Hand-over note: fabric gripper for a rental fleet

I visited a firm that hires out robot cells to garment and upholstery shops. They need a soft, multi-finger pneumatic gripper that lifts the top ply off a cut stack and lays it down elsewhere. Every hirer has different cloth, and units come back knocked about.

**The work**
- Air-permeable plies under 10 g, with no snags or marks. Each gripping point is rated for 80 g on an ideal piece.
- Hold two opposite edges, 320 to 370 mm apart, over at least 240 mm each. With one point out of action, no more than 55 mm of edge may hang free.
- Stacks are up to 15 mm uneven. No point may press harder than 5 N.
- One edge must be able to hold while the other picks or releases.
- Ten picks a minute, two shifts, in lint.

**The cell**
- Arm payload is 5 kg; keep the tool under 3.5 kg.
- Wrist to ISO 9409-1-50-4-M6.
- At most 160 mm from fingertips to wrist face, so that the arm clears the tallest stack; tubes may rise beside the wrist. At most 450 x 350 mm in plan, tubes included.
- Only air reaches the wrist: two switched lines in 6 mm tube, -80 to +25 kPa, 60 kPa at most in a fault.
- The arm stops at 150 N. If it comes down on a single point, nothing but wearing parts may suffer.

**Hire and service**
- One person re-sets the width between hires with hand tools.
- A worn finger is changed on site within ten minutes.

**Business**
- 100 tools a year, at no more than €1,500 each in parts and labour.
- We are a small end-effector workshop. Tooling money covers one simple mould, and one fitter builds each tool.

**Design reasoning**

**What the cloth and the crash ask for**

The cloth weighs almost nothing. Even the 80 g rating is only 0.08 x 9.81 = 0.78 N at a point. The crash sizes the metal: 150 N upward on one finger, far from the wrist. Between the two sits the uneven stack, which needs 15 mm of travel at under 5 N.

**How many fingers in a row**

Ten points at 27 mm would hold 243 mm and leave 54 mm free if one failed. That passes with nothing spare for positions set by hand. I use twelve at 24 mm: 264 mm between the end fingers, 48 mm free after a failure in the middle, and 240 mm still held if an end finger fails. The two extra stations cost about 170 g a row. Fingers 21 mm wide leave 3 mm between neighbours.

**One rubber beak at each point**

Two separate bending fingers at each point would need a second connector and air fitting, about 18 g each time. Over 24 points that is 0.43 kg, taking a 3.0 kg tool to the edge of its limit, and it doubles the mouldings. Instead, one hollow beak carries both lips. Vacuum draws its thin web up and closes them; pressure parts them.

The beak is black silicone, 60 Shore A, 21 x 21 x 30 mm. Its cheeks are 3 to 4 mm thick down to the shoulder and act as levers. The front and back walls and the web are about 1 mm and give way. The relaxed gap between the ribs is 6 mm. I rate the lips at 1.1 N on a 1 mm fold at -80 kPa; with friction of 0.6 they hold 2 x 0.6 x 1.1 = 1.3 N against 0.78 N. Force and friction are both still to be tested.

At 2,400 beaks a year, one compression mould is enough and uses the whole tooling allowance. The beak is peeled off its core by hand, so the chamber has a ramp that opens the mouth gradually.

**Spring travel without height**

A 30 mm beak cannot absorb 15 mm of unevenness by itself, so each hangs on a bought non-rotating buffer with 20 mm of stroke. Its spring gives 0.9 N extended and 3.6 N at full stroke. The 43 g moving part adds 0.4 N, and I estimate up to 0.6 N from the tube: 4.6 N at worst, before the guide's friction. All 24 together press with about 110 N, below the arm's stop.

The buffer with its fitting reaches 145 mm above the lips. Hung under the frame, with 20 mm for its rise and 55 mm of rail, beam, plate and flange above, it would put the wrist at 220 mm. So the rods stand beside the rails, 54 mm out on slotted plates, and the wrist face comes at 145 mm.

**A frame that re-sets with three screws a row**

A solid 5 mm plate of 360 x 300 mm would weigh 1.46 kg and fix the width. Four 300 mm lengths of 20 mm slotted profile in 6063-T6 weigh about 0.57 kg and need only sawing. Two rails carry the stations, and two cross beams lie on top.

The rods are 342 mm apart as built. They can move inward until they meet the beams' ends, 32 mm in total. Centred beams would split that into 16 mm a side. I shift the beams 14 mm, so the right row has 30 mm inward and the left row 37 mm outward before its rail leaves the beams. From this middle setting either limit needs only one row moved, on three screws; going from one limit to the other moves both. The price is a wrist axis 14 mm off the middle of the rows as built, to be entered in the arm's tool offset.

**The plate that takes the knock**

The slotted plates are 6061-T6, 80 x 20 x 5 mm. With a plate fully out, the rod is 55.5 mm beyond the rail's bearing edge. The slots leave 11 mm of width, and the engraved scale takes a little more: 150 x 55.5 / 43 mm³ = 194 MPa, against a yield of about 240. At 4 mm thickness it would exceed 280 MPa.

Two M4 screws at 1 N m clamp with about 1,250 N each. At friction 0.2 they resist 2 x 1,250 x 0.2 x 5 / 54 = 46 N along the row at the rod. There is no key, so each plate is squared against a straightedge. Laser cutting makes outline, slots and scale in one program, which suits 2,400 plates a year and the cost aim.

**Corners and wrist**

At each rail, two pieces of sawn 25 x 25 x 3 mm angle and one milled block join it to the beams. The block's tongue runs in the beam's groove and squares the rail. A 5 mm laser-cut bridge plate spans the beams, with four dowels in their grooves.

A turned flange carries the ISO face. Its two lower dowels stand 22 and 25 mm from the axis, so the tool fits one way only. Four M5 screws between the beams release the whole tool while the flange stays on the arm.

**Air without sliding seals**

Air passes through each hollow stem, and the 4 mm tube moves with it. No air seal slides, which helps in lint. Branch tubes have at least 100 mm of free length for the stroke. Bought push-in manifolds and unions gather each row into its own 6 mm inlet. They hang on their tubes: light and cheap, but neighbouring tubes may brush on an uneven stack. This stays open: if the life test shows chafing, clips must part them. An inlet led up over the wrist would hang 24 mm from its axis, inside the flange's radius of 31.5 mm. So the left row's inlet lies between the rails, about 120 mm from the axis, and the right row's about 80 mm from it.

**Building and changing a station**

The beak is wetted with alcohol, buttoned over a turned brass barb, dried and leak-tested. The connector screws into the buffer, and plate and lock nuts go on from above, before the air fitting, over which the nuts would not pass. An M5 stud stops at any angle, so the fitter turns the sleeve by its flats until the lips line up, then locks the nuts. The frame is built before the stations, from the flange down through bridge, beams and rails. The stations then go under the rails, and the tubes come last.

On site, only the beak is peeled off and replaced. The connector's hexagon keeps the new one in line.

**Check against the brief**

- Plies under 10 g, 80 g rating, top ply only, no marks: to be tested.
- Edges 320 to 370 mm apart: met, 310 to 388 mm with all stations fitted.
- Held edge and free span: met, 264 mm against at least 240 mm, and 48 mm against at most 55 mm.
- Unevenness: met, 20 mm of stroke for 15 mm.
- Pressing force: 4.6 N of the 5 N allowed, by estimate; tube share and guide friction to be tested.
- Edges independent, two 6 mm lines: met.
- Ten picks a minute for two shifts in lint: to be tested. Beak life is unknown, and 60 kPa is a fault limit, no working pressure; whether the beak survives it is to be tested too.
- Mass: about 3.0 kg by estimate, inside 3.5 kg; to be weighed.
- Wrist standard: met, four M6 screws and a 6 mm dowel on a 50 mm circle, and a 31.48 mm spigot for the 31.5 mm recess.
- Height: met, 145 mm to the wrist face, of 160 mm.
- Tubes beside the wrist: to be tested. They rise to about 305 mm. The nearest, a 6 mm tube, passes about 54 mm from the wrist's axis, which leaves 54 - 3 - 31.5 = 19.5 mm to the flange's rim as built. At the 320 mm setting the right row carries this tube 22 mm inward, which takes most of that gap, so it must be re-routed further out before release. Both inlets hang on their tubes, so the clearance from the moving arm is still to be tested.
- Plan: met without tubes, 391 x 301 mm of 450 x 350 mm at the 370 mm setting. With tubes it is about 415 x 305 mm as drawn; they hang loosely, so this is to be measured.
- 150 N on one point: to be tested. The plates hold by calculation. At a rail's end station, the far angle bracket could bend if the connector block takes too little of the load. Their shares have to be worked out before release, and a thicker angle fitted if the bracket would yield. I estimate that a beak comes off its barb at about 130 N; it is a wearing part.
- Width re-set by one person: met, three screws for each row that moves.
- Finger change in ten minutes: to be tested, drying included.
- €1,500: not costed; parts and the fitter's hours have to be priced before release. The stock profile, sawn angle, laser-cut plates, bought buffers and single mould serve it.

One need outside the list is missed: if the air fails, the lips relax and the cloth falls. A plain non-return valve in each inlet would keep the vacuum, but would also shut out the pressure that releases the cloth. What has to be worked out is either a valve that holds the one and passes the other, or a beak moulded with closed lips that 25 kPa can still open wide enough. The model has neither yet.

design.py (build123d, millimetres) builds the pieces and their assembly, and ends with product, the parts list, where each made piece names the folder of its shop programs. Its other words: bodies: what moves as one, the first standing still; joins: how the copies of a body hold; joints: a tree, each at 0 in the pose drawn; stops: copies that meet at the end of a range; springs: their two ends; cables: drawn only; order: each copy with the way it comes from, and how far; show: about six seconds of the product at work; stands: false if it is held, hung or bolted down; mounted: what a wall, door or bench holds; hosted: borne by the machine named in part_of; part_of: the larger machine; limbs: a latch, tab or flap that bends as part of its piece; yearly: how many are made in a year; spec: the ratings, loads, sizes and flows of such a product; drives: what moves each axis; tools: tool points with their payload. Part 1 of 2:

FILE: design.py
"""Two-row pneumatic soft-beak fabric gripper: 24 sprung silicone beaks under a frame of slotted profile.

The arm that carries it, the arm's own air lines and the control unit are other products.
"""
from math import asin, cos, degrees, radians, sin, sqrt, tan

from build123d import *


# ---- Frame
PROFILE, PROFILE_LENGTH, PROFILE_CORNER = 20, 300, 1.5  # 20 mm series, slot 5
GROOVE_MOUTH, GROOVE_LIP, GROOVE_DEPTH = 5.2, 1.8, 6.3
GROOVE_WIDTH, GROOVE_WALL_DEPTH, GROOVE_FLOOR = 8.8, 4.3, 4.8
CORE_BORE, CORNER_BORE, CORNER_BORE_AT = 4.2, 3, 7.3
RAIL_X, RAIL_UNDERSIDE = 117, 90  # the lips stand on z = 0
BEAM_X, BEAM_Y = -14, 26  # the middle of the beams lies on the wrist's axis
BEAM_UNDERSIDE = RAIL_UNDERSIDE + PROFILE
BEAM_TOP = BEAM_UNDERSIDE + PROFILE
M4_CLEAR, M5_CLEAR, M6_CLEAR = 4.5, 5.5, 6.6
M5, M5_PITCH, M5_CORE = 5, 0.8, 4.2
EDGE, LEAD_IN, DRILL_POINT = 0.5, 0.3, 140

BRACKET_LEG, BRACKET_WIDTH, BRACKET_WALL, BRACKET_FOOT_HOLE = 25, 15, 3, 15  # stock angle 25 x 25 x 3
BLOCK_LENGTH, BLOCK_WALL, BLOCK_HOLE = 36, 3, 24
BLOCK_POCKET_CORNER = 3.2  # open underneath
BLOCK_GROOVE_WIDTH, BLOCK_GROOVE_DEPTH = 5, 1
TONGUE_WIDTH, TONGUE_HEIGHT, TONGUE_GAP = 5, 0.8, 6  # in the beam's groove, so that the block's end squares the rail
BLOCK_HEIGHT = PROFILE - TONGUE_HEIGHT

BRIDGE_LENGTH, BRIDGE_THICKNESS, BRIDGE_CORNER = 84, 5, 5
BRIDGE_WIDTH = 2 * BEAM_Y + PROFILE
BRIDGE_SCREW_X = 35
BEAM_DOWEL, BEAM_DOWEL_LENGTH, BEAM_DOWEL_X = 5, 10, 22  # two in each beam's groove set the beams square and parallel

# The wrist face is ISO 9409-1-50-4-M6
FLANGE_D, FLANGE_THICKNESS, WRIST_CIRCLE, WRIST_DOWEL = 63, 10, 50, 6
SPIGOT_D, SPIGOT_HEIGHT = 31.48, 3
COUNTERBORE_D, COUNTERBORE_DEPTH, CENTRE_HOLE = 11, 6.2, 8
HUB_SCREW_SPACING, BRIDGE_DOWEL = 16, 4
BRIDGE_DOWELS = [(-22, 0), (25, 0)]  # unequally far from the axis, so that the tool goes on one way only
DOWEL_LENGTH, DOWEL_PROUD, DOWEL_PRESS, DOWEL_PLAY = 12, 5, 0.02, 0.03
FLANGE_UNDERSIDE = BEAM_TOP + BRIDGE_THICKNESS

# ---- Station
STATIONS_A_ROW, PITCH, ROD_OFFSET = 12, 24, 54
PLATE_LENGTH, PLATE_WIDTH, PLATE_THICKNESS, PLATE_CORNER = 80, 20, 5, 4
PLATE_NOSE, PLATE_HOLE = 9, 10.2
SLOT_SPACING = 10  # leaves the laser a web of half the thickness outside each slot
SLOT_FROM, SLOT_TO = 20, 64  # centres of the slots' ends, from the rod
TICK_PITCH, TICK_LONG_EVERY, TICK_SHORT, TICK_LONG, TICK_WIDTH, TICK_DEPTH = 2, 5, 1.4, 2.2, 0.2, 0.3
FIRST_STATION_Y = (PLATE_WIDTH - PROFILE_LENGTH) / 2

# The buffer is a bought unit: threaded sleeve, hollow stem with an M5 port at each end, and spring
STROKE = 20
SLEEVE_D, SLEEVE_PITCH, SLEEVE_LENGTH, SLEEVE_CHAMFER = 10, 1, 48, 0.7  # M10 x 1
SLEEVE_UNDER_RAIL = 23
FLATS_AF, FLATS_LENGTH = 8, 5  # a spanner here turns the lips into line, and holds them while the nuts are locked
GUIDE_AF, GUIDE_LENGTH, GUIDE_PLAY = 6, 6, 0.08  # keeps the lips in line
SPRING_POCKET, BEARING_BORE, BEARING_LENGTH = 7.1, 5, 5  # its inside
SPRING_WIRE, SPRING_D = 0.5, 6.4  # 0.9 N extended, 3.6 N at full stroke
HEX_AF, HEX_CORNERS_D, HEAD_HEIGHT, AIR_BORE = 8, 8.8, 8, 2  # the lock nuts pass over the hexagons' corners
TOP_LENGTH, TOP_NECK_D, TOP_NECK = 13, 7.2, 6
PORT_THREAD_DEPTH, PORT_DRILL_DEPTH = 6.8, 8  # M5 x 0.8
PORT_MOUTH_D, PORT_MOUTH = M5_CLEAR, 0.6  # clears the run-out of a stud
STEM_D = BEARING_BORE - 0.05
STEM_HEX_LENGTH = STROKE + GUIDE_LENGTH + 1
STEM_SHOULDER = HEAD_HEIGHT + STROKE + SLEEVE_LENGTH
STEM_LENGTH = STEM_SHOULDER + TOP_LENGTH
SPRING_FITTED = STEM_SHOULDER - BEARING_LENGTH - HEAD_HEIGHT - STEM_HEX_LENGTH

SEAL_D, SEAL_THICKNESS, SEAL_SQUEEZED = 7.8, 1, 0.9  # at 1 N m
STUD_LENGTH, STUD_RUN_OUT = 6.5, 1.2  # the plain run-out centres the seal
NECK_D, NECK_LENGTH, CONNECTOR_AF, CONNECTOR_CORNERS_D, CONNECTOR_HEX = 7, 5.1, 12, 13.6, 3
ROOF = 2  # the hexagon runs on through the beak's roof and keys it
BARB_D, BARB_BACK, BARB_LAND, BARB_CONE, BARB_TIP_D = 18, 0.7, 0.8, 3, 11.4
BARB_SHOULDER, BARB_NOSE_D = 1.3, 13.4  # above its nose the cone flares into a shoulder, on which the beak stops when it is pressed up
BARB_BORE, BARB_BORE_DEPTH = 8, 6

BEAK_SIZE, BEAK_HEIGHT, BEAK_BAND, BEAK_CORNER = 21, 30, 8, 1.5
SHOULDER_DOWN, SHOULDER_WIDTH, SHOULDER_BLEND, TIP_WIDTH, TIP_DEPTH = 20, 20, 5, 12.6, 16
JAW_WIDTH, JAW_DEPTH, LIP_GAP, LIP_GAP_OPEN = 7.4, 12, 6, 12
RIBS, RIB_PITCH, RIB_ROOT, RIB_CREST = 3, 2.8, 2, 0.8
MOUTH_AF, SEAT_D = 11.6, 16.8  # keyed on the hexagon; stretched by a fourteenth on the barb, where it seals
THROAT_D, THROAT_DOWN = 12.4, ROOF + BARB_BACK + BARB_LAND + BARB_SHOULDER  # the ledge between seat and throat bears on the barb's shoulder
# The thick cheeks are levers; the thin front and back walls and the web over the jaw give way to them
WEB = 1
WEB_BLEND = 0.7  # where the web and the chamber's floors meet its walls, which flex at every pick
# From the throat a ramp leads into the chamber, so that the mould's core opens the mouth as it is drawn
CHAMBER = [(THROAT_DOWN, 12.6, 12.6, 6), (9, 12.6, 18.4, 4), (SHOULDER_DOWN, 14, 16.2, 1.5), (26, 12.4, 14.8, 1)]  # down, width, depth, corner

SLEEVE_Z = RAIL_UNDERSIDE - SLEEVE_UNDER_RAIL
STEM_Z = SLEEVE_Z - STROKE - HEAD_HEIGHT
CONNECTOR_Z = STEM_Z - SEAL_SQUEEZED
BEAK_Z = CONNECTOR_Z - NECK_LENGTH - CONNECTOR_HEX
FITTING_Z = STEM_Z + STEM_LENGTH

# ---- Bought parts
LOCK_NUT_AF, LOCK_NUT_THICKNESS = 14, 3
SLOT_NUT_THREAD, SLOT_NUT_LENGTH, SLOT_NUT_WIDTH, SLOT_NUT_BODY, SLOT_NUT_EDGE = 4, 11.5, 8, 3.7, 2.4
SLOT_NUT_NECK, SLOT_NUT_RIB, SLOT_NUT_END, SLOT_NUT_BALL, SLOT_NUT_BALL_OUT = 4.8, 0.8, 4, 2, 0.8
CAP_HEADS = {4: (7, 3), 5: (8.5, 4), 6: (10, 5)}  # ISO 4762: head diameter, key
BRANCH_TUBE, FEED_TUBE, TUBE_PLAY = 4, 6, 0.1
TUBE_INSERT = 12
FITTING_AF, FITTING_HEX, FITTING_BODY_D, FITTING_HEIGHT, FITTING_STUD, FITTING_ORIFICE, FITTING_INSERT = 10, 11.5, 9.8, 14.5, 4, 2.5, 15
COLLAR_D, COLLAR_RISE, COLLAR_RIM, COLLAR_SHANK_D, COLLAR_SHANK = 10.5, 2.2, 1.1, 6, 4.5
SOCKET_WALL, PORT_PITCH, EYE_D, EYE_HOLE = 3, 9.6, 8, 3.3
MANIFOLD_PORTS, MANIFOLD_END, MANIFOLD_DROP, MANIFOLD_BODY_D, MANIFOLD_BODY = 5, 27, 19, 16, 44
Y_END, DOUBLE_Y_INLET, DOUBLE_Y_OUTLET, CROSS_ARM, UNION_END = 15, 28, 17, 17, 16
PLUG_HEAD_D, PLUG_HEAD, PLUG_GRIP = 9, 4, 18

UP, DOWN = (Align.CENTER, Align.CENTER, Align.MIN), (Align.CENTER, Align.CENTER, Align.MAX)


def half_section(*points):
    """A closed outline of (radius, z) points, to be revolved about Z."""
    with BuildSketch(Plane.XZ) as section:
        with BuildLine():
            Polyline(*points, close=True)
        make_face()
    return section.sketch


def hexagon(across_flats, z=0):
    with BuildSketch(Plane.XY.offset(z)) as section:
        RegularPolygon(across_flats / 2, 6, major_radius=False)
    return section.sketch


def corner_radius(across_flats):
    return across_flats / sqrt(3)


def cone_depth(d, pilot):
    """How far a drill's point runs on from its full diameter until it meets a smaller hole."""
    return (d - pilot) / 2 / tan(radians(DRILL_POINT / 2))


def hex_corners(across_flats, z0, z1, over_corners=None):
    """Outline points of a hexagon's corners, turned off at both faces."""
    flat, corner = across_flats / 2 - 0.1, over_corners / 2 if over_corners else corner_radius(across_flats) + 0.1
    rise = (corner - flat) * tan(radians(30))
    return [(flat, z0), (corner, z0 + rise), (corner, z1 - rise), (flat, z1)]


def profile_section():
    face = PROFILE / 2
    half_groove = [(face + 1, GROOVE_MOUTH / 2), (face - GROOVE_LIP, GROOVE_MOUTH / 2), (face - GROOVE_LIP, GROOVE_WIDTH / 2),
                   (face - GROOVE_WALL_DEPTH, GROOVE_WIDTH / 2), (face - GROOVE_DEPTH, GROOVE_FLOOR / 2)]
    with BuildSketch() as section:
        RectangleRounded(PROFILE, PROFILE, PROFILE_CORNER)
        with PolarLocations(0, 4):
            Polygon(*half_groove, *[(x, -y) for x, y in reversed(half_groove)], align=None, mode=Mode.SUBTRACT)
        Circle(CORE_BORE / 2, mode=Mode.SUBTRACT)
        with GridLocations(2 * CORNER_BORE_AT, 2 * CORNER_BORE_AT, 2, 2):
            Circle(CORNER_BORE / 2, mode=Mode.SUBTRACT)
    return section.sketch


def make_profile():
    """Rail or cross beam, along Z."""
    section = profile_section()
    with BuildPart() as profile:
        extrude(section, amount=PROFILE_LENGTH / 2, both=True)
    return profile.part


def make_angle_bracket():
    """The foot runs along X on the rail, the upright along Y on the beam."""
    with BuildPart() as bracket:
        with BuildSketch():
            Rectangle(BRACKET_LEG, BRACKET_WALL, align=Align.MIN)
            Rectangle(BRACKET_WALL, BRACKET_LEG, align=Align.MIN)
        extrude(amount=BRACKET_WIDTH / 2, both=True)
        with Locations(Plane((BRACKET_FOOT_HOLE, 0, 0), z_dir=(0, -1, 0)), Plane((0, PROFILE / 2, 0), z_dir=(-1, 0, 0))):
            Hole(M4_CLEAR / 2, BRACKET_WALL)
    return bracket.part


def make_connector_block():
    """Its end at x = 0 lies on the rail, its top at z = 0 under the beam."""
    with BuildPart() as block:
        Box(BLOCK_LENGTH, PROFILE, BLOCK_HEIGHT, align=(Align.MIN, Align.CENTER, Align.MAX))
        with BuildSketch(Plane.XY.offset(-BLOCK_WALL)):
            with Locations((BLOCK_WALL + BLOCK_LENGTH, 0)):
                RectangleRounded(2 * BLOCK_LENGTH, PROFILE - 2 * BLOCK_WALL, BLOCK_POCKET_CORNER)
        extrude(amount=-BLOCK_HEIGHT, mode=Mode.SUBTRACT)
        with Locations(*[(BLOCK_LENGTH / 2, side * PROFILE / 2, -PROFILE / 2) for side in (-1, 1)]):
            Box(BLOCK_LENGTH, 2 * BLOCK_GROOVE_DEPTH, BLOCK_GROOVE_WIDTH, mode=Mode.SUBTRACT)
        with BuildSketch():
            Rectangle(BLOCK_LENGTH, TONGUE_WIDTH, align=(Align.MIN, Align.CENTER))
            with Locations((BLOCK_HOLE, 0)):
                Rectangle(TONGUE_GAP, TONGUE_WIDTH, mode=Mode.SUBTRACT)
        extrude(amount=TONGUE_HEIGHT)
        with Locations(Plane((BLOCK_HOLE, 0, 0)), Plane((0, 0, -PROFILE / 2), z_dir=(-1, 0, 0))):
            Hole(M4_CLEAR / 2, BLOCK_WALL)
    return block.part


def square_pattern(half_x, half_y):
    return [(i * half_x, j * half_y) for i, j in ((1, 1), (-1, 1), (-1, -1), (1, -1))]


HUB_SCREWS = square_pattern(HUB_SCREW_SPACING / 2, HUB_SCREW_SPACING / 2)
WRIST_SCREWS = square_pattern(WRIST_CIRCLE / 2 * cos(radians(45)), WRIST_CIRCLE / 2 * sin(radians(45)))
BRIDGE_SCREWS = square_pattern(BRIDGE_SCREW_X, BEAM_Y)
BEAM_DOWELS = square_pattern(BEAM_DOWEL_X, BEAM_Y)


def make_bridge_plate():
    with BuildPart() as bridge:
        with BuildSketch():
            RectangleRounded(BRIDGE_LENGTH, BRIDGE_WIDTH, BRIDGE_CORNER)
            with Locations(*BRIDGE_SCREWS):
                Circle(M4_CLEAR / 2, mode=Mode.SUBTRACT)
            with Locations(*HUB_SCREWS):
                Circle(M5_CLEAR / 2, mode=Mode.SUBTRACT)
            Circle(CENTRE_HOLE / 2, mode=Mode.SUBTRACT)
        extrude(amount=BRIDGE_THICKNESS)
        with Locations(*[(x, y, BRIDGE_THICKNESS) for x, y in BRIDGE_DOWELS]):
            CounterSinkHole((BRIDGE_DOWEL + DOWEL_PLAY) / 2, BRIDGE_DOWEL / 2 + LEAD_IN, counter_sink_angle=90)
        with Locations(*[(x, y, BRIDGE_THICKNESS) for x, y in BEAM_DOWELS]):
            CounterSinkHole((BEAM_DOWEL - DOWEL_PRESS) / 2, BEAM_DOWEL / 2 + LEAD_IN, counter_sink_angle=90)
    return bridge.part


def make_wrist_flange():
    r, spigot, top = FLANGE_D / 2, SPIGOT_D / 2, FLANGE_THICKNESS + SPIGOT_HEIGHT
    section = half_section((CENTRE_HOLE / 2, 0), (r - LEAD_IN, 0), (r, LEAD_IN), (r, FLANGE_THICKNESS - EDGE), (r - EDGE, FLANGE_THICKNESS),
                           (spigot, FLANGE_THICKNESS), (spigot, top - EDGE), (spigot - EDGE, top), (CENTRE_HOLE / 2, top))
    with BuildPart() as flange:
        revolve(section, Axis.Z)
        with Locations(*[Plane((x, y, 0), z_dir=(0, 0, -1)) for x, y in WRIST_SCREWS]):
            CounterBoreHole(M6_CLEAR / 2, COUNTERBORE_D / 2, COUNTERBORE_DEPTH)
        with Locations(*[Plane((x, y, 0), z_dir=(0, 0, -1)) for x, y in HUB_SCREWS]):
            Hole(M5 / 2)
        with Locations(*[Plane((x, y, 0), z_dir=(0, 0, -1)) for x, y in BRIDGE_DOWELS]):
            CounterSinkHole((BRIDGE_DOWEL - DOWEL_PRESS) / 2, BRIDGE_DOWEL / 2 + LEAD_IN, counter_sink_angle=90)
        with Locations(Plane((0, WRIST_CIRCLE / 2, 0), z_dir=(0, 0, -1))):
            CounterSinkHole((WRIST_DOWEL - DOWEL_PRESS) / 2, WRIST_DOWEL / 2 + LEAD_IN, counter_sink_angle=90)
    return flange.part


def scale_ticks():
    """Each tick's place along the plate, and how far it reaches in from a slot's edge."""
    return [(SLOT_FROM + k * TICK_PITCH, TICK_SHORT if k % TICK_LONG_EVERY else TICK_LONG) for k in range((SLOT_TO - SLOT_FROM) // TICK_PITCH)]


SLOT_EDGE = (SLOT_SPACING - M4_CLEAR) / 2


def make_slotted_plate():
    """The rod stands at the origin; the face at z = 0 carries the scale and lies under the rail."""
    with BuildPart() as plate:
        with BuildSketch():
            with Locations((PLATE_LENGTH / 2 - PLATE_NOSE, 0)):
                RectangleRounded(PLATE_LENGTH, PLATE_WIDTH, PLATE_CORNER)
        extrude(amount=-PLATE_THICKNESS)
        chamfer(plate.edges().group_by(Axis.Z)[-1], LEAD_IN)
        with BuildSketch():
            with Locations(*[((SLOT_FROM + SLOT_TO) / 2, side * SLOT_SPACING / 2) for side in (-1, 1)]):
                SlotCenterToCenter(SLOT_TO - SLOT_FROM, M4_CLEAR)
        extrude(amount=-PLATE_THICKNESS, mode=Mode.SUBTRACT)
        Hole(PLATE_HOLE / 2)
        with BuildSketch():
            for x, reach in scale_ticks():
                with Locations((x, -SLOT_EDGE), (x, SLOT_EDGE)):
                    Rectangle(TICK_WIDTH, 2 * reach)
        extrude(amount=-TICK_DEPTH, mode=Mode.SUBTRACT)
    return plate.part


def make_sleeve():
    """The buffer's fixed part: spanner flats and guide hexagon below, spring pocket, round bearing above."""
    r, c, top, pocket = SLEEVE_D / 2, SLEEVE_CHAMFER, SLEEVE_LENGTH, SPRING_POCKET / 2
    section = half_section((BEARING_BORE / 2, 0), (r - c, 0), (r, c), (r, top - c), (r - c, top), (BEARING_BORE / 2, top), (BEARING_BORE / 2, top - BEARING_LENGTH),
                           (pocket, top - BEARING_LENGTH), (pocket, GUIDE_LENGTH), (BEARING_BORE / 2, GUIDE_LENGTH))
    guide = hexagon(GUIDE_AF)
    with BuildPart() as sleeve:
        revolve(section, Axis.Z)
        extrude(guide, amount=GUIDE_LENGTH, mode=Mode.SUBTRACT)
        with GridLocations(0, FLATS_AF + SLEEVE_D, 1, 2):
            Box(SLEEVE_D, SLEEVE_D, FLATS_LENGTH, align=UP, mode=Mode.SUBTRACT)
    return sleeve.part


def make_spring():
    with BuildPart() as spring:
        Cylinder(SPRING_D / 2, SPRING_FITTED, align=UP)
        Hole(SPRING_D / 2 - SPRING_WIRE)
    return spring.part


def make_stem():
    """The buffer's moving part: head with the beak's port, guide hexagon, round shank, top with the fitting's port. Head and top are its stops."""
    guide_top, guide_corner, r, neck = HEAD_HEIGHT + STEM_HEX_LENGTH, corner_radius(GUIDE_AF), STEM_D / 2, TOP_NECK_D / 2
    lower_port = [(PORT_MOUTH_D / 2, 0), (PORT_MOUTH_D / 2, PORT_MOUTH), (M5 / 2, PORT_MOUTH), (M5 / 2, PORT_THREAD_DEPTH), (M5_CORE / 2, PORT_THREAD_DEPTH),
                  (M5_CORE / 2, PORT_DRILL_DEPTH), (AIR_BORE / 2, PORT_DRILL_DEPTH + cone_depth(M5_CORE, AIR_BORE))]
    section = half_section(*hex_corners(HEX_AF, 0, HEAD_HEIGHT, HEX_CORNERS_D), (guide_corner, HEAD_HEIGHT), (guide_corner, guide_top), (r, guide_top), (r, STEM_SHOULDER),
                           (neck, STEM_SHOULDER), (neck, STEM_SHOULDER + TOP_NECK), *hex_corners(HEX_AF, STEM_SHOULDER + TOP_NECK, STEM_LENGTH, HEX_CORNERS_D),
                           *[(radius, STEM_LENGTH - z) for radius, z in lower_port], *reversed(lower_port))
    bar = hexagon(HEX_AF)
    with BuildPart() as stem:
        revolve(section, Axis.Z)
        extrude(bar, amount=STEM_LENGTH, mode=Mode.INTERSECT)
        with BuildSketch(Plane.XY.offset(HEAD_HEIGHT)):
            Circle(HEX_AF)
            RegularPolygon((GUIDE_AF - GUIDE_PLAY) / 2, 6, major_radius=False, mode=Mode.SUBTRACT)
        extrude(amount=STEM_HEX_LENGTH, mode=Mode.SUBTRACT)
    return stem.part


BARB_TOP = -NECK_LENGTH - CONNECTOR_HEX - ROOF
BARB_TIP = BARB_TOP - BARB_BACK - BARB_LAND - BARB_CONE


def make_beak_connector():
    """M5 stud above z = 0; neck, hexagon and barb below."""
    section = half_section((BARB_BORE / 2, BARB_TIP), (BARB_TIP_D / 2, BARB_TIP), (BARB_NOSE_D / 2, BARB_TIP + BARB_CONE - BARB_SHOULDER),
                           (BARB_D / 2, BARB_TIP + BARB_CONE), (BARB_D / 2, BARB_TOP - BARB_BACK), (CONNECTOR_CORNERS_D / 2, BARB_TOP),
                           *hex_corners(CONNECTOR_AF, BARB_TOP, -NECK_LENGTH, CONNECTOR_CORNERS_D)[2:], (NECK_D / 2, -NECK_LENGTH), (NECK_D / 2, 0),
                           (M5 / 2, 0), (M5 / 2, STUD_LENGTH - EDGE), (M5 / 2 - EDGE, STUD_LENGTH),
                           (AIR_BORE / 2, STUD_LENGTH), (AIR_BORE / 2, BARB_TIP + BARB_BORE_DEPTH + cone_depth(BARB_BORE, AIR_BORE)), (BARB_BORE / 2, BARB_TIP + BARB_BORE_DEPTH))
    with BuildPart() as connector:
        revolve(section, Axis.Z)
        with BuildSketch(Plane.XY.offset(BARB_TOP)):
            Circle(BARB_D)
            RegularPolygon(CONNECTOR_AF / 2, 6, major_radius=False, mode=Mode.SUBTRACT)
        extrude(amount=ROOF + CONNECTOR_HEX, mode=Mode.SUBTRACT)
    return connector.part


def beak_skin():
    """The beak's outer body: an upright band, tapering cheeks with a blended shoulder, and two ribbed lips. Its top is at z = 0."""
    def outline(*rows):
        return [(-size / 2, -down) for down, size in rows] + [(size / 2, -down) for down, size in reversed(rows)]

    band = [(0, BEAK_SIZE), (BEAK_BAND, BEAK_SIZE)]
    with BuildPart() as skin:
        with BuildSketch(Plane.XZ) as front:
            Polygon(*outline(*band, (SHOULDER_DOWN, SHOULDER_WIDTH), (BEAK_HEIGHT, TIP_WIDTH)), align=None)
            fillet(front.vertices().group_by(Axis.Y)[1], SHOULDER_BLEND)
        extrude(amount=BEAK_SIZE, both=True)
        with BuildSketch(Plane.YZ):
            Polygon(*outline(*band, (BEAK_HEIGHT, TIP_DEPTH)), align=None)
        extrude(amount=BEAK_SIZE, both=True, mode=Mode.INTERSECT)
        fillet([edge for edge in skin.edges() if abs(edge.tangent_at().Z) > 0.5], BEAK_CORNER)
        with BuildSketch(Plane.XZ):
            with Locations((0, -BEAK_HEIGHT)):
                SlotOverall(2 * JAW_DEPTH, JAW_WIDTH, rotation=90)
            with Locations(*[(0, RIB_CREST / 2 - BEAK_HEIGHT + k * RIB_PITCH) for k in range(RIBS)]):
                with PolarLocations(0, 2):
                    Polygon((LIP_GAP / 2, RIB_CREST / 2), (LIP_GAP / 2, -RIB_CREST / 2), (JAW_WIDTH / 2, -RIB_ROOT / 2), (JAW_WIDTH / 2, RIB_ROOT / 2), align=None, mode=Mode.SUBTRACT)
        extrude(amount=BEAK_SIZE, both=True, mode=Mode.SUBTRACT)
    return skin.part


def beak_cavity():
    """One U-shaped air chamber that reaches into both lips, with the barb's seat and the hexagonal mouth above it."""
    barb_seat = half_section((0, -ROOF), (THROAT_D / 2, -ROOF), (SEAT_D / 2, -ROOF - BARB_BACK), (SEAT_D / 2, -ROOF - BARB_BACK - BARB_LAND), (THROAT_D / 2, -THROAT_DOWN), (0, -THROAT_DOWN))
    mouth = hexagon(MOUTH_AF)
    with BuildPart() as cavity:
        for down, width, depth, corner in CHAMBER:
            with BuildSketch(Plane.XY.offset(-down)):
                RectangleRounded(width, depth, corner)
        loft(ruled=True)
        with BuildSketch(Plane.XZ):
            with Locations((0, -BEAK_HEIGHT)):
                SlotOverall(2 * (JAW_DEPTH + WEB), JAW_WIDTH + 2 * WEB, rotation=90)
        extrude(amount=BEAK_SIZE, both=True, mode=Mode.SUBTRACT)
        floors = cavity.edges().group_by(Axis.Z)[0]
        fillet(floors + (cavity.edges(Select.NEW) - floors), WEB_BLEND)
        revolve(barb_seat, Axis.Z)
        extrude(mouth, amount=-ROOF - BARB_BACK)
    return cavity.part


def make_beak():
    skin, cavity = beak_skin(), beak_cavity()
    with BuildPart() as beak:
        add(skin)
        add(cavity, mode=Mode.SUBTRACT)
    return beak.part


def make_port_seal():
    with BuildPart() as seal:
        Cylinder(SEAL_D / 2, SEAL_THICKNESS, align=UP)
        Hole(M5 / 2)
    return seal.part


def make_lock_nut():
    r = SLEEVE_D / 2
    section = half_section((r, 0), *hex_corners(LOCK_NUT_AF, 0, LOCK_NUT_THICKNESS), (r, LOCK_NUT_THICKNESS))
    bar = hexagon(LOCK_NUT_AF)
    with BuildPart() as nut:
        revolve(section, Axis.Z)
        extrude(bar, amount=LOCK_NUT_THICKNESS, mode=Mode.INTERSECT)
    return nut.part


def make_cap_screw(d, length):
    head, key = CAP_HEADS[d]
    section = half_section((0, -length), (0.38 * d, -length), (d / 2, 0.12 * d - length), (d / 2, 0), (head / 2, 0), (head / 2, 0.9 * d), (0.45 * head, d), (0, d))
    socket = hexagon(key, d)
    with BuildPart() as screw:
        revolve(section, Axis.Z)
        extrude(socket, amount=-0.55 * d, mode=Mode.SUBTRACT)
    return screw.part


def make_dowel(d, length=DOWEL_LENGTH):
    with BuildPart() as dowel:
        Cylinder(d / 2, length, align=UP)
        chamfer(dowel.edges().filter_by(GeomType.CIRCLE), d / 10)
    return dowel.part


def slot_nut_section(x):
    """The shoulders bear under the groove's lips at z = 0; the groove runs along X."""
    half = [(SLOT_NUT_NECK / 2, SLOT_NUT_RIB), (SLOT_NUT_NECK / 2, 0), (SLOT_NUT_WIDTH / 2, 0), (SLOT_NUT_WIDTH / 2, -SLOT_NUT_EDGE),
            (SLOT_NUT_WIDTH / 2 - SLOT_NUT_BODY + SLOT_NUT_EDGE, -SLOT_NUT_BODY)]
    with BuildSketch(Plane.YZ.offset(x)) as section:
        Polygon(*[(-y, z) for y, z in half], *reversed(half), align=None)
    return section.sketch


def make_twin_nut():
    section = slot_nut_section(0)
    with BuildPart() as nut:
        extrude(section, amount=PLATE_WIDTH / 2, both=True)
        with GridLocations(SLOT_SPACING, 0, 2, 1):
            Hole(SLOT_NUT_THREAD / 2)
    return nut.part


def make_slot_nut():
    section = slot_nut_section(-SLOT_NUT_END)
    with BuildPart() as nut:
        extrude(section, amount=SLOT_NUT_LENGTH, dir=(1, 0, 0))
        with Locations((SLOT_NUT_LENGTH - SLOT_NUT_END - SLOT_NUT_BALL, 0, SLOT_NUT_BALL / 2 - SLOT_NUT_BODY - SLOT_NUT_BALL_OUT)):
            Sphere(SLOT_NUT_BALL / 2)
        Hole(SLOT_NUT_THREAD / 2)
    return nut.part


def make_fitting_body():
    tube, shank, r = BRANCH_TUBE / 2 + TUBE_PLAY, COLLAR_SHANK_D / 2, FITTING_BODY_D / 2
    stop, recess = FITTING_HEIGHT + COLLAR_RISE - FITTING_INSERT, FITTING_HEIGHT - COLLAR_SHANK
    section = half_section((FITTING_ORIFICE / 2, -FITTING_STUD), (M5 / 2 - EDGE, -FITTING_STUD), (M5 / 2, EDGE - FITTING_STUD), (M5 / 2, 0), *hex_corners(FITTING_AF, 0, FITTING_HEX)[:-1],
                           (r, FITTING_HEX), (r, FITTING_HEIGHT - EDGE), (r - EDGE, FITTING_HEIGHT), (shank, FITTING_HEIGHT), (shank, recess), (tube, recess), (tube, stop), (FITTING_ORIFICE / 2, stop))
    bar = hexagon(FITTING_AF, -FITTING_STUD)
    with BuildPart() as body:
        revolve(section, Axis.Z)
        extrude(bar, amount=FITTING_STUD + FITTING_HEIGHT, mode=Mode.INTERSECT)
    return body.part


def make_fitting_collar():
    with BuildPart() as collar:
        with Locations((0, 0, FITTING_HEIGHT + COLLAR_RISE)):
            Cylinder(COLLAR_D / 2, COLLAR_RIM, align=DOWN)
            Cylinder(COLLAR_SHANK_D / 2, COLLAR_RISE + COLLAR_SHANK, align=DOWN)
            Hole(BRANCH_TUBE / 2 + TUBE_PLAY)
    return collar.part


# The push-in ports of each union: mouth, the way out of it, tube, and the socket's length
MANIFOLD = [*[((side * MANIFOLD_END, 0, 0), (side, 0, 0), FEED_TUBE, MANIFOLD_END) for side in (-1, 1)],
            *[(((k - (MANIFOLD_PORTS - 1) / 2) * PORT_PITCH, 0, -MANIFOLD_DROP), (0, 0, -1), BRANCH_TUBE, MANIFOLD_DROP) for k in range(MANIFOLD_PORTS)]]
Y_UNION = [((0, 0, Y_END), (0, 0, 1), BRANCH_TUBE, Y_END), *[((side * PORT_PITCH / 2, 0, -Y_END), (0, 0, -1), BRANCH_TUBE, Y_END) for side in (-1, 1)]]
DOUBLE_Y = [((0, 0, DOUBLE_Y_INLET), (0, 0, 1), FEED_TUBE, DOUBLE_Y_INLET),
            *[((x, y, -DOUBLE_Y_OUTLET), (0, 0, -1), BRANCH_TUBE, DOUBLE_Y_OUTLET) for x, y in square_pattern(PORT_PITCH / 2, PORT_PITCH / 2)]]
CROSS = [((x * CROSS_ARM, y * CROSS_ARM, 0), (x, y, 0), FEED_TUBE, CROSS_ARM - FEED_TUBE / 2) for x, y in ((1, 0), (0, 1), (-1, 0), (0, -1))]
STRAIGHT_UNION = [((0, 0, side * UNION_END), (0, 0, side), FEED_TUBE, UNION_END) for side in (1, -1)]


def push_in_union(ports, body, gallery=None):
    """A moulded body with a socket, release collar and air way at each port."""
    with BuildPart() as union:
        add(body)
        for mouth, way, tube, length in ports:
            r = tube / 2 + SOCKET_WALL
            socket = half_section((0, -length), (r, -length), (r, -COLLAR_RISE - EDGE), (r - EDGE, -COLLAR_RISE), (tube / 2 + 1, -COLLAR_RISE),
                                  (tube / 2 + 1, -COLLAR_RIM), (r - EDGE, -COLLAR_RIM), (r - EDGE, 0), (0, 0))
            revolve(Plane(mouth, z_dir=way).location * socket, Axis(mouth, way))
        for mouth, way, tube, length in ports:
            with Locations(Plane(mouth, z_dir=way)):
                Cylinder(tube / 2 + TUBE_PLAY, TUBE_INSERT, align=DOWN, mode=Mode.SUBTRACT)
                Cylinder(tube / 2 - 0.75, length, align=DOWN, mode=Mode.SUBTRACT)
        if gallery:
            add(gallery, mode=Mode.SUBTRACT)
    return union.part


def make_manifold():
    with BuildPart() as body:
        Cylinder(MANIFOLD_BODY_D / 2, MANIFOLD_BODY, rotation=(0, 90, 0))
        fillet(body.edges().filter_by(GeomType.CIRCLE), 1)
        Box((MANIFOLD_PORTS - 1) * PORT_PITCH, SOCKET_WALL, MANIFOLD_DROP - 2 * COLLAR_RISE, align=DOWN)
    return push_in_union(MANIFOLD, body.part)


def make_y_union():
    with BuildPart() as body:
        with BuildSketch(Plane.XY.offset(-SOCKET_WALL)):
            SlotCenterToCenter(PORT_PITCH, BRANCH_TUBE + 2 * SOCKET_WALL + EDGE)
        extrude(amount=2 * SOCKET_WALL)
        fillet(body.edges().group_by(Axis.Z)[-1], SOCKET_WALL)
    with BuildPart() as gallery:
        Box(PORT_PITCH + SOCKET_WALL, SOCKET_WALL, SOCKET_WALL)
    return push_in_union(Y_UNION, body.part, gallery.part)


def make_double_y():
    socket = BRANCH_TUBE + 2 * SOCKET_WALL + EDGE
    with BuildPart() as body:
        with BuildSketch(Plane.XY.offset(-SOCKET_WALL)):
            RectangleRounded(PORT_PITCH + socket, PORT_PITCH + socket, socket / 2)
        extrude(amount=3 * SOCKET_WALL)
        fillet(body.edges().group_by(Axis.Z)[-1], SOCKET_WALL)
        with Locations(Plane((PORT_PITCH, 0, EYE_D + 1), z_dir=(0, 1, 0))):  # fixing eye
            Cylinder(EYE_D / 2 + EDGE, 2 * SOCKET_WALL)
            Hole(EYE_HOLE / 2)
    with BuildPart() as gallery:
        Box(PORT_PITCH + SOCKET_WALL, PORT_PITCH + SOCKET_WALL, SOCKET_WALL)
    return push_in_union(DOUBLE_Y, body.part, gallery.part)


def make_cross_union():
    with BuildPart() as body:
        Box(*[FEED_TUBE + 2 * SOCKET_WALL + 1] * 3)
        fillet(body.edges(), 2)
    with BuildPart() as gallery:
        Box(FEED_TUBE + 1, FEED_TUBE + 1, FEED_TUBE)
    return push_in_union(CROSS, body.part, gallery.part)


def make_straight_union():
    with BuildPart() as body:
        Cylinder(FEED_TUBE / 2 + SOCKET_WALL + EDGE, SOCKET_WALL)
    return push_in_union(STRAIGHT_UNION, body.part)


def make_blanking_plug(head=PLUG_HEAD):
    with BuildPart() as plug:
        Cylinder(PLUG_HEAD_D / 2, head, align=UP)
        fillet(plug.edges().group_by(Axis.Z)[-1], 1.5)
        Cylinder(FEED_TUBE / 2 + TUBE_PLAY, TUBE_INSERT, align=DOWN)
    return plug.part


# ---- Places. The right row is the left one turned half round, so stations 1 to 12 run from the front and 13 to 24 from the back.
ROWS = {"left row": Rot(0, 0, 0), "right row": Rot(0, 0, 180)}
STATIONS = [row * Pos(-RAIL_X - ROD_OFFSET, FIRST_STATION_Y + k * PITCH, 0) for row in ROWS.values() for k in range(STATIONS_A_ROW)]
NUMBERS = range(1, len(STATIONS) + 1)
WRIST = Pos(BEAM_X, 0, FLANGE_UNDERSIDE)


def seat(at, out, along):
    """A place with Z out of a face, and X along it."""
    return Plane(at, x_dir=along, z_dir=out).location


def point(place, x=0, y=0, z=0):
    return [round(v, 3) for v in (place * Pos(x, y, z)).position]


def way(place, x=0, y=0, z=0):
    return [round(v, 4) for v in (place * Pos(x, y, z)).position - place.position]


# Where a screw meets the face of a profile, with its slot nut behind
PLATE_SEATS = [station * seat((ROD_OFFSET, 0, RAIL_UNDERSIDE), (0, 0, -1), (0, 1, 0)) for station in STATIONS]
BEAM_FACE = BEAM_Y + PROFILE / 2
ROW_SEATS = [row * place for row in ROWS.values() for place in (
    *[seat((-RAIL_X, side * BEAM_FACE, BEAM_UNDERSIDE + PROFILE / 2), (0, side, 0), (-side, 0, 0)) for side in (-1, 1)],  # brackets to beams
    *[seat((-RAIL_X, side * (BEAM_FACE + BRACKET_FOOT_HOLE), BEAM_UNDERSIDE), (0, 0, 1), (0, 1, 0)) for side in (-1, 1)],  # brackets to rail
    seat((PROFILE / 2 - RAIL_X + BLOCK_HOLE, BEAM_Y, BEAM_UNDERSIDE), (0, 0, -1), (1, 0, 0)),  # block to beam
    seat((PROFILE / 2 - RAIL_X, BEAM_Y, RAIL_UNDERSIDE + PROFILE / 2), (1, 0, 0), (0, 1, 0)))]  # block to rail
BRIDGE_SEATS = [seat((BEAM_X + x, y, BEAM_TOP), (0, 0, 1), (1, 0, 0)) for x, y in BRIDGE_SCREWS]


def hanging(at, x_way, z_way):
    """The place of a union that its tubes carry: its Z exactly along z_way, its X as near x_way as can be."""
    z = Vector(z_way).normalized()
    return seat(at, z, Vector(x_way) - z * Vector(x_way).dot(z))


UNIONS = {
    "Manifold-1": (MANIFOLD, hanging((-114, -122, 221), (3, 9, -3), (9, -1, 6))),
    "Manifold-2": (MANIFOLD, hanging((-116, -12, 177), (-1, 10, -7), (6, -2, -3))),
    "Manifold-3": (MANIFOLD, hanging((155, -14, 235), (2, -6, -8), (-7, -6, 4))),
    "Double Y union-1": (DOUBLE_Y, hanging((-145, 71, 200), (-2, 7, -7), (6, 6, 5))),
    "Double Y union-2": (DOUBLE_Y, hanging((90, -60, 262), (2, -3, 9), (-7, -7, -1))),
    "Y union-1": (Y_UNION, hanging((157, -111, 249), (10, 1, 2), (-2, -4, 9))),
    "Y union-2": (Y_UNION, hanging((80, -25, 179), (-1, 4, 9), (-10, -1, -1))),
    "Y union-3": (Y_UNION, hanging((155, -36, 278), (1, 10, -1), (-10, 1, 1))),
    "Cross union-1": (CROSS, hanging((75, 1, 280), (8, 5, 2), (-2, 0, 10))),
    "Straight union-1": (STRAIGHT_UNION, hanging((-72, 110, 106), (3, -2, 9), (10, 1, -3))),
}
PLUGGED = {"Blanking plug-1": ("Manifold-1", 0), "Blanking plug-2": ("Manifold-3", 1), "Blanking plug-3": ("Cross union-1", 3), "Long plug-1": ("Double Y union-1", 0)}


def port(union, k):
    """The place of a union's port: at its mouth, Z outward."""
    ports, place = UNIONS[union]
    return place * Plane(ports[k][0], z_dir=ports[k][1]).location


def unions(kind):
    return [place for name, (ports, place) in UNIONS.items() if ports is kind]

if __name__ == "__main__":
    profile, bracket, block = make_profile(), make_angle_bracket(), make_connector_block()
    plate, sleeve, spring, stem = make_slotted_plate(), make_sleeve(), make_spring(), make_stem()
    seal, connector, beak, lock_nut, slot_nut = make_port_seal(), make_beak_connector(), make_beak(), make_lock_nut(), make_slot_nut()
    fitting, collar, plug, twin_nut = make_fitting_body(), make_fitting_collar(), make_blanking_plug(), make_twin_nut()
    manifold, double_y, y_union, straight_union = make_manifold(), make_double_y(), make_y_union(), make_straight_union()
    m4x8, m4x10, m5x16, m6x10 = make_cap_screw(4, 8), make_cap_screw(4, 10), make_cap_screw(5, 16), make_cap_screw(6, 10)
    dowel, beam_dowel = make_dowel(BRIDGE_DOWEL), make_dowel(BEAM_DOWEL, BEAM_DOWEL_LENGTH)
    assembly = Compound(children=[
        WRIST * make_wrist_flange(),  # Wrist flange-1
        WRIST * Pos(0, WRIST_CIRCLE / 2, FLANGE_THICKNESS + DOWEL_PROUD - DOWEL_LENGTH) * make_dowel(WRIST_DOWEL),  # Wrist dowel-1
        *[WRIST * Pos(x, y, COUNTERBORE_DEPTH) * Rot(180, 0, 0) * m6x10 for x, y in WRIST_SCREWS],  # Wrist screw
        *[WRIST * Pos(x, y, -DOWEL_PROUD) * dowel for x, y in BRIDGE_DOWELS],  # Bridge dowel
        WRIST * Pos(0, 0, -BRIDGE_THICKNESS) * make_bridge_plate(),  # Bridge plate-1
        *[WRIST * Pos(x, y, -BEAM_DOWEL_LENGTH) * beam_dowel for x, y in BEAM_DOWELS],  # Beam dowel
        *[WRIST * Pos(x, y, -BRIDGE_THICKNESS) * Rot(180, 0, 0) * m5x16 for x, y in HUB_SCREWS],  # Hub screw
        *[Pos(BEAM_X, side * BEAM_Y, BEAM_UNDERSIDE + PROFILE / 2) * Rot(0, 90, 0) * profile for side in (-1, 1)],  # Cross beam
        *[place * Pos(0, 0, BRIDGE_THICKNESS) * m4x10 for place in BRIDGE_SEATS],  # Bridge screw
        *[row * Pos(-RAIL_X, 0, RAIL_UNDERSIDE + PROFILE / 2) * Rot(90, 0, 0) * profile for row in ROWS.values()],  # Rail
        *[row * seat((-RAIL_X, side * BEAM_FACE, BEAM_UNDERSIDE), (side, 0, 0), (0, side, 0)) * bracket for row in ROWS.values() for side in (-1, 1)],  # Angle bracket
        *[row * Pos(PROFILE / 2 - RAIL_X, BEAM_Y, BEAM_UNDERSIDE) * block for row in ROWS.values()],  # Connector block
        *[place * Pos(0, 0, BRACKET_WALL) * m4x8 for place in ROW_SEATS],  # Row screw
        *[place * Pos(0, 0, -GROOVE_LIP) * slot_nut for place in ROW_SEATS + BRIDGE_SEATS],  # Slot nut
        *[place * Pos(side * SLOT_SPACING / 2, 0, PLATE_THICKNESS) * m4x10 for place in PLATE_SEATS for side in (-1, 1)],  # Plate screw
        *[place * Pos(0, 0, -GROOVE_LIP) * twin_nut for place in PLATE_SEATS],  # Twin nut
        *[station * Pos(0, 0, RAIL_UNDERSIDE) * plate for station in STATIONS],  # Slotted plate
        *[station * Pos(0, 0, SLEEVE_Z) * sleeve for station in STATIONS],  # Sleeve
        *[station * Pos(0, 0, z) * lock_nut for station in STATIONS for z in (RAIL_UNDERSIDE, RAIL_UNDERSIDE - PLATE_THICKNESS - LOCK_NUT_THICKNESS)],  # Lock nut
        *[station * Pos(0, 0, STEM_Z + HEAD_HEIGHT + STEM_HEX_LENGTH) * spring for station in STATIONS],  # Spring
        *[station * Pos(0, 0, STEM_Z) * stem for station in STATIONS],  # Stem
        *[station * Pos(0, 0, FITTING_Z) * Rot(0, 0, 30) * fitting for station in STATIONS],  # Fitting body
        *[station * Pos(0, 0, FITTING_Z) * collar for station in STATIONS],  # Fitting collar
        *[station * Pos(0, 0, CONNECTOR_Z) * seal for station in STATIONS],  # Port seal
        *[station * Pos(0, 0, CONNECTOR_Z) * connector for station in STATIONS],  # Beak connector
        *[station * Pos(0, 0, BEAK_Z) * beak for station in STATIONS],  # Beak
        *[place * manifold for place in unions(MANIFOLD)],  # Manifold
        *[place * double_y for place in unions(DOUBLE_Y)],  # Double Y union
        *[place * y_union for place in unions(Y_UNION)],  # Y union
        unions(CROSS)[0] * make_cross_union(),  # Cross union-1
        unions(STRAIGHT_UNION)[0] * straight_union,  # Straight union-1
        *[port(*mouth) * plug for name, mouth in PLUGGED.items() if name.startswith("Blanking")],  # Blanking plug
        port(*PLUGGED["Long plug-1"]) * make_blanking_plug(PLUG_GRIP),  # Long plug-1
    ])


def named(piece, numbers):
    return [f"{piece}-{n}" for n in numbers]


def pair(n):
    return (2 * n - 1, 2 * n)


def row_of(n):
    return list(ROWS)[(n - 1) // STATIONS_A_ROW]


def thread(male, d, pitch, z0, z1, x=0, y=0):
    return {"male": male, "d": d, "pitch": pitch, "from": [x, y, z0], "to": [x, y, z1]}


SEATS_A_ROW = len(ROW_SEATS) // len(ROWS)
M1, M2, M3, W1, W2, Y1, Y2, Y3, X1, S1 = UNIONS
CARRIER = {**dict.fromkeys((M1, M2, W1, S1), "left row"), **dict.fromkeys((M3, W2, Y1, Y2, Y3, X1), "right row")}

bodies = {"frame": ["Wrist flange-1"]}
for r, row in enumerate(ROWS):
    fixings = range(r * SEATS_A_ROW + 1, (r + 1) * SEATS_A_ROW + 1)
    bodies[row] = [f"Rail-{r + 1}", f"Connector block-{r + 1}", *named("Angle bracket", pair(r + 1)), *named("Row screw", fixings), *named("Slot nut", fixings)]
for union in UNIONS:
    bodies[CARRIER[union]] += [union, *[plug for plug, mouth in PLUGGED.items() if mouth[0] == union]]
for n in NUMBERS:
    bodies[f"clamp {n}"] = [f"Twin nut-{n}", *named("Plate screw", pair(n))]
    bodies[f"holder {n}"] = [f"Slotted plate-{n}", f"Sleeve-{n}", f"Spring-{n}", *named("Lock nut", pair(n))]
    bodies[f"plunger {n}"] = [f"{piece}-{n}" for piece in ("Stem", "Fitting body", "Fitting collar", "Port seal", "Beak connector", "Beak")]

# A row slides off the beams' ends outward; inward its rods come up to the beams' ends. For narrower cloth the stations in line with the beams come off.
# The M4 screws hold each setting by friction, at 1 N m and with a medium thread locker.
BEAM_ENDS = {"left row": PROFILE_LENGTH / 2 - BEAM_X, "right row": PROFILE_LENGTH / 2 + BEAM_X}
ROD_ROOM = {row: RAIL_X + ROD_OFFSET - end - SLEEVE_D / 2 for row, end in BEAM_ENDS.items()}
joints, stops, limbs, drives, springs = [], [], [], [], []
for r, (row, place) in enumerate(ROWS.items()):
    joints.append({"name": f"{row} position", "type": "slide", "on": "frame", "moves": row, "at": point(place, -RAIL_X, 0, BEAM_UNDERSIDE), "axis": way(place, x=1),
                   "range": [RAIL_X - PROFILE / 2 - BLOCK_LENGTH - BEAM_ENDS[row], ROD_ROOM[row]], "comes_out": True, "holds_by": [f"Slot nut-{r * SEATS_A_ROW + 1}", f"Cross beam-{r + 1}"]})

# In silicone of 60 Shore A the lips meet at -32 kPa and open to 12 mm at +25 kPa.
LIP_ROOT_X, LIP_LENGTH = BEAK_SIZE / 4, 18
LIP_FORCE, LIP_FORCE_PEAK = 1.1, 1.7  # N at -80 kPa: on a fold of 1 mm, and on a fold as thick as the gap
LIP_ROOT_Z = LIP_LENGTH - BEAK_HEIGHT
LIP_SHUT, LIP_OPEN = (round(degrees(asin(travel / 2 / LIP_LENGTH)), 1) for travel in (LIP_GAP, LIP_GAP_OPEN - LIP_GAP))
LIP_SPEED = 2 * (LIP_SHUT + LIP_OPEN) * 300 / 60  # a beak bears 300 cycles a minute; with 12 on one line the control unit's flow sets the pace
SLOT_PLAY = (M4_CLEAR - SLOT_NUT_THREAD) / 2
for n, station in zip(NUMBERS, STATIONS):
    row, y = row_of(n), station.position.Y
    behind_beam = abs(abs(y) - BEAM_Y) < PROFILE / 2
    inward = min(ROD_OFFSET - SLOT_FROM + SLOT_PLAY, ROD_ROOM[row] if behind_beam else PLATE_LENGTH)
    outward = ROD_OFFSET - SLOT_TO - SLOT_PLAY
    k = (n - 1) % STATIONS_A_ROW  # a station slides up to its neighbour, or off the rail's end
    first, last, gap = k == 0, k == STATIONS_A_ROW - 1, PITCH - BEAK_SIZE
    along = [-PLATE_WIDTH if first else -gap, PROFILE_LENGTH - k * PITCH if last else gap]
    joints += [
        {"name": f"position {n}", "type": "slide", "on": row, "moves": f"clamp {n}", "at": point(station, ROD_OFFSET, 0, RAIL_UNDERSIDE), "axis": way(station, y=1),
         "range": along, "comes_out": first or last, "holds_by": [f"Twin nut-{n}", f"Rail-{1 + (n > STATIONS_A_ROW)}"]},
        {"name": f"offset {n}", "type": "slide", "on": f"clamp {n}", "moves": f"holder {n}", "at": point(station, ROD_OFFSET, 0, RAIL_UNDERSIDE), "axis": way(station, x=1),
         "range": [outward, inward], "holds_by": [f"Plate screw-{2 * n}", f"Slotted plate-{n}"]},
        {"name": f"buffer {n}", "type": "slide", "on": f"holder {n}", "moves": f"plunger {n}", "at": point(station, z=SLEEVE_Z), "axis": [0, 0, 1], "range": [0, STROKE]}]
    stops += [{"joint": f"offset {n}", "at": outward, "between": [f"Slotted plate-{n}", f"Plate screw-{2 * n}"]},
              {"joint": f"offset {n}", "at": inward, "between": [f"Sleeve-{n}", f"Cross beam-{1 + (y > 0)}"] if behind_beam else [f"Slotted plate-{n}", f"Plate screw-{2 * n}"]},
              {"joint": f"buffer {n}", "at": 0, "between": [f"Stem-{n}", f"Sleeve-{n}"]},
              {"joint": f"buffer {n}", "at": STROKE, "between": [f"Stem-{n}", f"Sleeve-{n}"]}]
    stops += [{"joint": f"position {n}", "at": side * gap, "between": [f"Beak-{n}", f"Beak-{n + side}"]} for side, end in ((-1, first), (1, last)) if not end]
    spring_seat = STEM_Z + HEAD_HEIGHT + STEM_HEX_LENGTH
    springs.append({"copy": f"Spring-{n}", "from": [f"holder {n}", point(station, z=spring_seat + SPRING_FITTED)], "to": [f"plunger {n}", point(station, z=spring_seat)]})
    for lip, side in (("outer", -1), ("inner", 1)):
        x0, x1 = sorted((0, side * BEAK_SIZE))
        limbs.append({"name": f"{lip} lip {n}", "of": f"Beak-{n}", "box": [[x0, -BEAK_SIZE, -BEAK_HEIGHT - 1], [x1, BEAK_SIZE, LIP_ROOT_Z]],
                      "at": point(station, side * LIP_ROOT_X, 0, BEAK_Z + LIP_ROOT_Z), "axis": way(station, y=side), "range": [-LIP_OPEN, LIP_SHUT]})
        # The air chamber is the actuator: its fixed and its moving part are one piece of rubber
        drives.append({"joint": f"{lip} lip {n}", "by": [f"Beak-{n}", f"{lip} lip {n}"], "rated": LIP_FORCE * LIP_LENGTH / 1000, "peak": LIP_FORCE_PEAK * LIP_LENGTH / 1000,
                       "speed": LIP_SPEED})


def tube_end(end):
    """The body, the place and the depth of a tube's end: a station's number, or a union and its port."""
    if isinstance(end, int):
        return f"plunger {end}", STATIONS[end - 1] * Pos(0, 0, FITTING_Z + FITTING_HEIGHT + COLLAR_RISE), FITTING_INSERT
    return CARRIER[end[0]], port(*end), TUBE_INSERT


def tube(d, finish, start, end, *bends):
    """A polyurethane tube, pushed home at both ends, in a loose curve through the bends. A branch tube's first bend rises with its plunger."""
    (first, a, a_depth), (last, b, b_depth) = tube_end(start), tube_end(end)
    path = [a.position, *map(Vector, bends), b.position]
    legs = [(after - before) / (after - before).length ** 2 for before, after in zip(path, path[1:])]
    between = [[last if k else first, list(at), list((legs[k] + legs[k + 1]).normalized())] for k, at in enumerate(bends)]
    return {"d": d, "finish": finish, "through": [[first, point(a, z=-a_depth), way(a, z=1)], [first, point(a), way(a, z=1)], *between,
                                                  [last, point(b), way(b, z=-1)], [last, point(b, z=-b_depth), way(b, z=-1)]]}


CLEAR, BLACK = "#d8d8e0 plastic", "black plastic"
# Supply: two 6 mm air lines, one a row, each on its own valve of the control unit, -80 to +25 kPa (+60 at most). The tool has no electric part.
# Left row: into the free port of Straight union-1, between the rails, to Manifold-2 (stations 9 to 12), and on to Manifold-1 (4 to 8) and Double Y union-1 (1 to 3).
# Right row: into the free port of Cross union-1, which feeds Manifold-3 (13 to 17) and Double Y union-2 (18, and 19 to 24 by the Y unions).
# Each branch tube has 100 mm or more of free length
cables = [
    tube(BRANCH_TUBE, CLEAR, 1, (W1, 3), (-149, -67, 173), (-161, 2, 178)),
    tube(BRANCH_TUBE, CLEAR, 2, (W1, 2), (-147, -46, 184), (-174, 26, 194)),
    tube(BRANCH_TUBE, CLEAR, 3, (W1, 4), (-167, -84, 164), (-164, -1, 173)),
    tube(BRANCH_TUBE, CLEAR, 4, (M1, 2), (-172, -76, 164), (-150, -127, 199)),
    tube(BRANCH_TUBE, CLEAR, 5, (M1, 3), (-172, -56, 167), (-146, -124, 204)),
    tube(BRANCH_TUBE, CLEAR, 6, (M1, 4), (-176, -61, 188), (-141, -117, 205)),
    tube(BRANCH_TUBE, CLEAR, 7, (M1, 5), (-180, -62, 184), (-138, -108, 201)),
    tube(BRANCH_TUBE, CLEAR, 8, (M1, 6), (-175, -47, 185), (-135, -100, 199)),
    tube(BRANCH_TUBE, CLEAR, 9, (M2, 3), (-170, 48, 159), (-150, -4, 194)),
    tube(BRANCH_TUBE, CLEAR, 10, (M2, 4), (-177, 57, 189), (-154, 6, 199)),
    tube(BRANCH_TUBE, CLEAR, 11, (M2, 5), (-175, 85, 183), (-159, 24, 197)),
    tube(BRANCH_TUBE, CLEAR, 12, (M2, 6), (-171, 106, 184), (-158, 34, 196)),
    tube(BRANCH_TUBE, CLEAR, (M2, 2), (W1, 1), (-172, 8, 202), (-178, 21, 198)),
    tube(FEED_TUBE, CLEAR, (M2, 0), (M1, 1), (-104, -75, 207)),
    tube(FEED_TUBE, CLEAR, (M2, 1), (S1, 1), (-119, 53, 141)),

    tube(BRANCH_TUBE, CLEAR, 13, (M3, 2), (184, 101, 208), (175, 20, 236)),
    tube(BRANCH_TUBE, CLEAR, 14, (M3, 3), (183, 84, 202), (176, 14, 229)),
    tube(BRANCH_TUBE, CLEAR, 15, (M3, 4), (181, 68, 195), (177, 8, 222)),
    tube(BRANCH_TUBE, CLEAR, 16, (M3, 5), (180, 51, 187), (177, 0, 215)),
    tube(BRANCH_TUBE, CLEAR, 17, (M3, 6), (179, 41, 172), (179, -6, 209)),
    tube(BRANCH_TUBE, BLACK, 18, (W2, 3), (150, 11, 222), (124, -23, 250)),
    tube(BRANCH_TUBE, BLACK, 19, (Y1, 1), (170, -19, 178), (162, -84, 210)),
    tube(BRANCH_TUBE, BLACK, 20, (Y1, 2), (172, -38, 173), (170, -86, 211)),
    tube(BRANCH_TUBE, BLACK, 21, (Y2, 2), (165, -46, 166), (111, -22, 186)),
    tube(BRANCH_TUBE, BLACK, 22, (Y2, 1), (166, -69, 163), (126, -30, 182)),
    tube(BRANCH_TUBE, BLACK, 23, (Y3, 2), (200, -92, 228), (197, -47, 263)),
    tube(BRANCH_TUBE, BLACK, 24, (Y3, 1), (195, -105, 233), (195, -58, 265)),
    tube(FEED_TUBE, CLEAR, (X1, 0), (M3, 0), (124, 22, 283)),
    tube(FEED_TUBE, BLACK, (X1, 2), (W2, 0), (18, -60, 276), (21, -74, 272), (32, -86, 266)),
    tube(BRANCH_TUBE, BLACK, (W2, 1), (Y1, 0), (142, -62, 299), (146, -75, 302)),
    tube(BRANCH_TUBE, BLACK, (W2, 2), (Y2, 0), (131, -42, 258), (133, -71, 246), (80, -86, 244), (47, -70, 226)),
    tube(BRANCH_TUBE, BLACK, (W2, 4), (Y3, 0), (128, -35, 278)),
]


def put(copies, way_in=None, travel=None):
    return {"put": copies, **({"from": list(way_in), "travel": travel} if way_in else {})}


ABOVE, BELOW = (0, 0, 1), (0, 0, -1)
# The flange goes on the wrist first and stays there; the tool comes off by its four hub screws, between the beams.
order = [put(["Wrist flange-1"]), put(["Wrist dowel-1"], BELOW, 20), put(named("Bridge dowel", (1, 2)), BELOW, 15), put(named("Wrist screw", range(1, 5)), BELOW, 25),
         {"group": "bridge", "steps": [put(["Bridge plate-1"]), put(named("Beam dowel", range(1, 5)), ABOVE, 12)]}, put(["@bridge"], BELOW, 15),
         put(named("Hub screw", range(1, 5)), BELOW, 25)]
for b, side in enumerate((-1, 1), 1):
    nuts = [k for k, place in enumerate(ROW_SEATS + BRIDGE_SEATS, 1) if abs(way(place, x=1)[0]) > 0.5 and place.position.Y * side > 0]
    order += [{"group": f"beam {b}", "steps": [put([f"Cross beam-{b}"]), put(named("Slot nut", nuts), (1, 0, 0), PROFILE_LENGTH)]}, put([f"@beam {b}"], BELOW, 30),
              put([f"Bridge screw-{k}" for k, place in enumerate(BRIDGE_SEATS, 1) if place.position.Y * side > 0], ABOVE, 15)]
for r, place in enumerate(ROWS.values()):
    first = r * SEATS_A_ROW
    nuts = named("Twin nut", NUMBERS[r * STATIONS_A_ROW:(r + 1) * STATIONS_A_ROW]) + named("Slot nut", [first + k for k in (3, 4, 6)])
    order += [{"group": f"rail {r + 1}", "steps": [put([f"Rail-{r + 1}"]), put(nuts, (0, 1, 0), PROFILE_LENGTH + 10)]},
              put([f"@rail {r + 1}"], BELOW, 30), *[put([f"Angle bracket-{2 * r + k}"], way(ROW_SEATS[first + k - 1], z=1), 30) for k in (1, 2)],
              put([f"Connector block-{r + 1}"], BELOW, 30),
              *[put([f"Row screw-{first + k}"], way(ROW_SEATS[first + k - 1], z=1), 45) for k in (1, 2, 3, 4, 6, 5)]]
# The beak's mouth is wetted with alcohol and buttoned over the barb, one side first; it dries before the leak test.
# The beak's stud stops wherever its thread does, so the buffer is turned by its flats until the beak's cheek lies along the plate's end; then the nuts are locked.
# A second spanner holds the stem's nearer hexagon while connector and fitting are tightened, at 1 N m.
for n in NUMBERS:
    order += [{"group": f"beak module {n}", "steps": [put([f"Beak connector-{n}"]), put([f"Beak-{n}"], BELOW, 10), put([f"Port seal-{n}"], ABOVE, 8)]},
              {"group": f"station {n}", "steps": [
                  put([f"Sleeve-{n}", f"Stem-{n}", f"Spring-{n}"]), put([f"@beak module {n}"], BELOW, 8), put([f"Lock nut-{2 * n}"], ABOVE, 50), put([f"Slotted plate-{n}"], ABOVE, 48),
                  put([f"Lock nut-{2 * n - 1}"], ABOVE, 42), put([f"Fitting body-{n}", f"Fitting collar-{n}"], ABOVE, 8)]},
              put([f"@station {n}"], BELOW, 70), put(named("Plate screw", pair(n)), BELOW, 15)]
order += [put(list(UNIONS), ABOVE, 200), *[put([plug], way(port(*mouth), z=1), TUBE_INSERT + 2) for plug, mouth in PLUGGED.items()]]


def lips(row, angle):
    return {f"{lip} lip {n}": angle for n in NUMBERS if row_of(n) == row for lip in ("outer", "inner")}


def every(joint, travel, rows=ROWS):
    return {f"{joint} {n}": travel for n in NUMBERS if row_of(n) in rows}


def pick(row):
    """Open, press on the stack, pinch, lift."""
    return [{"move": lips(row, -LIP_OPEN), "seconds": 0.4}, {"move": every("buffer", 0.6 * STROKE, [row]), "seconds": 0.6},
            {"move": lips(row, LIP_SHUT), "seconds": 0.5}, {"move": every("buffer", 0, [row]), "seconds": 0.6}]


BUFFER = "non-rotating spring buffer (level compensator) M10x1, 20 mm stroke, 0.9 to 3.6 N, M5 ports with air through the stem, nickel-plated brass"
ALUMINIUM, NICKEL, WHITE = "aluminium", "nickel", "#e8e8ec plastic"
product = {
    "name": "Two-row soft-beak fabric gripper",
    "yearly": 100,
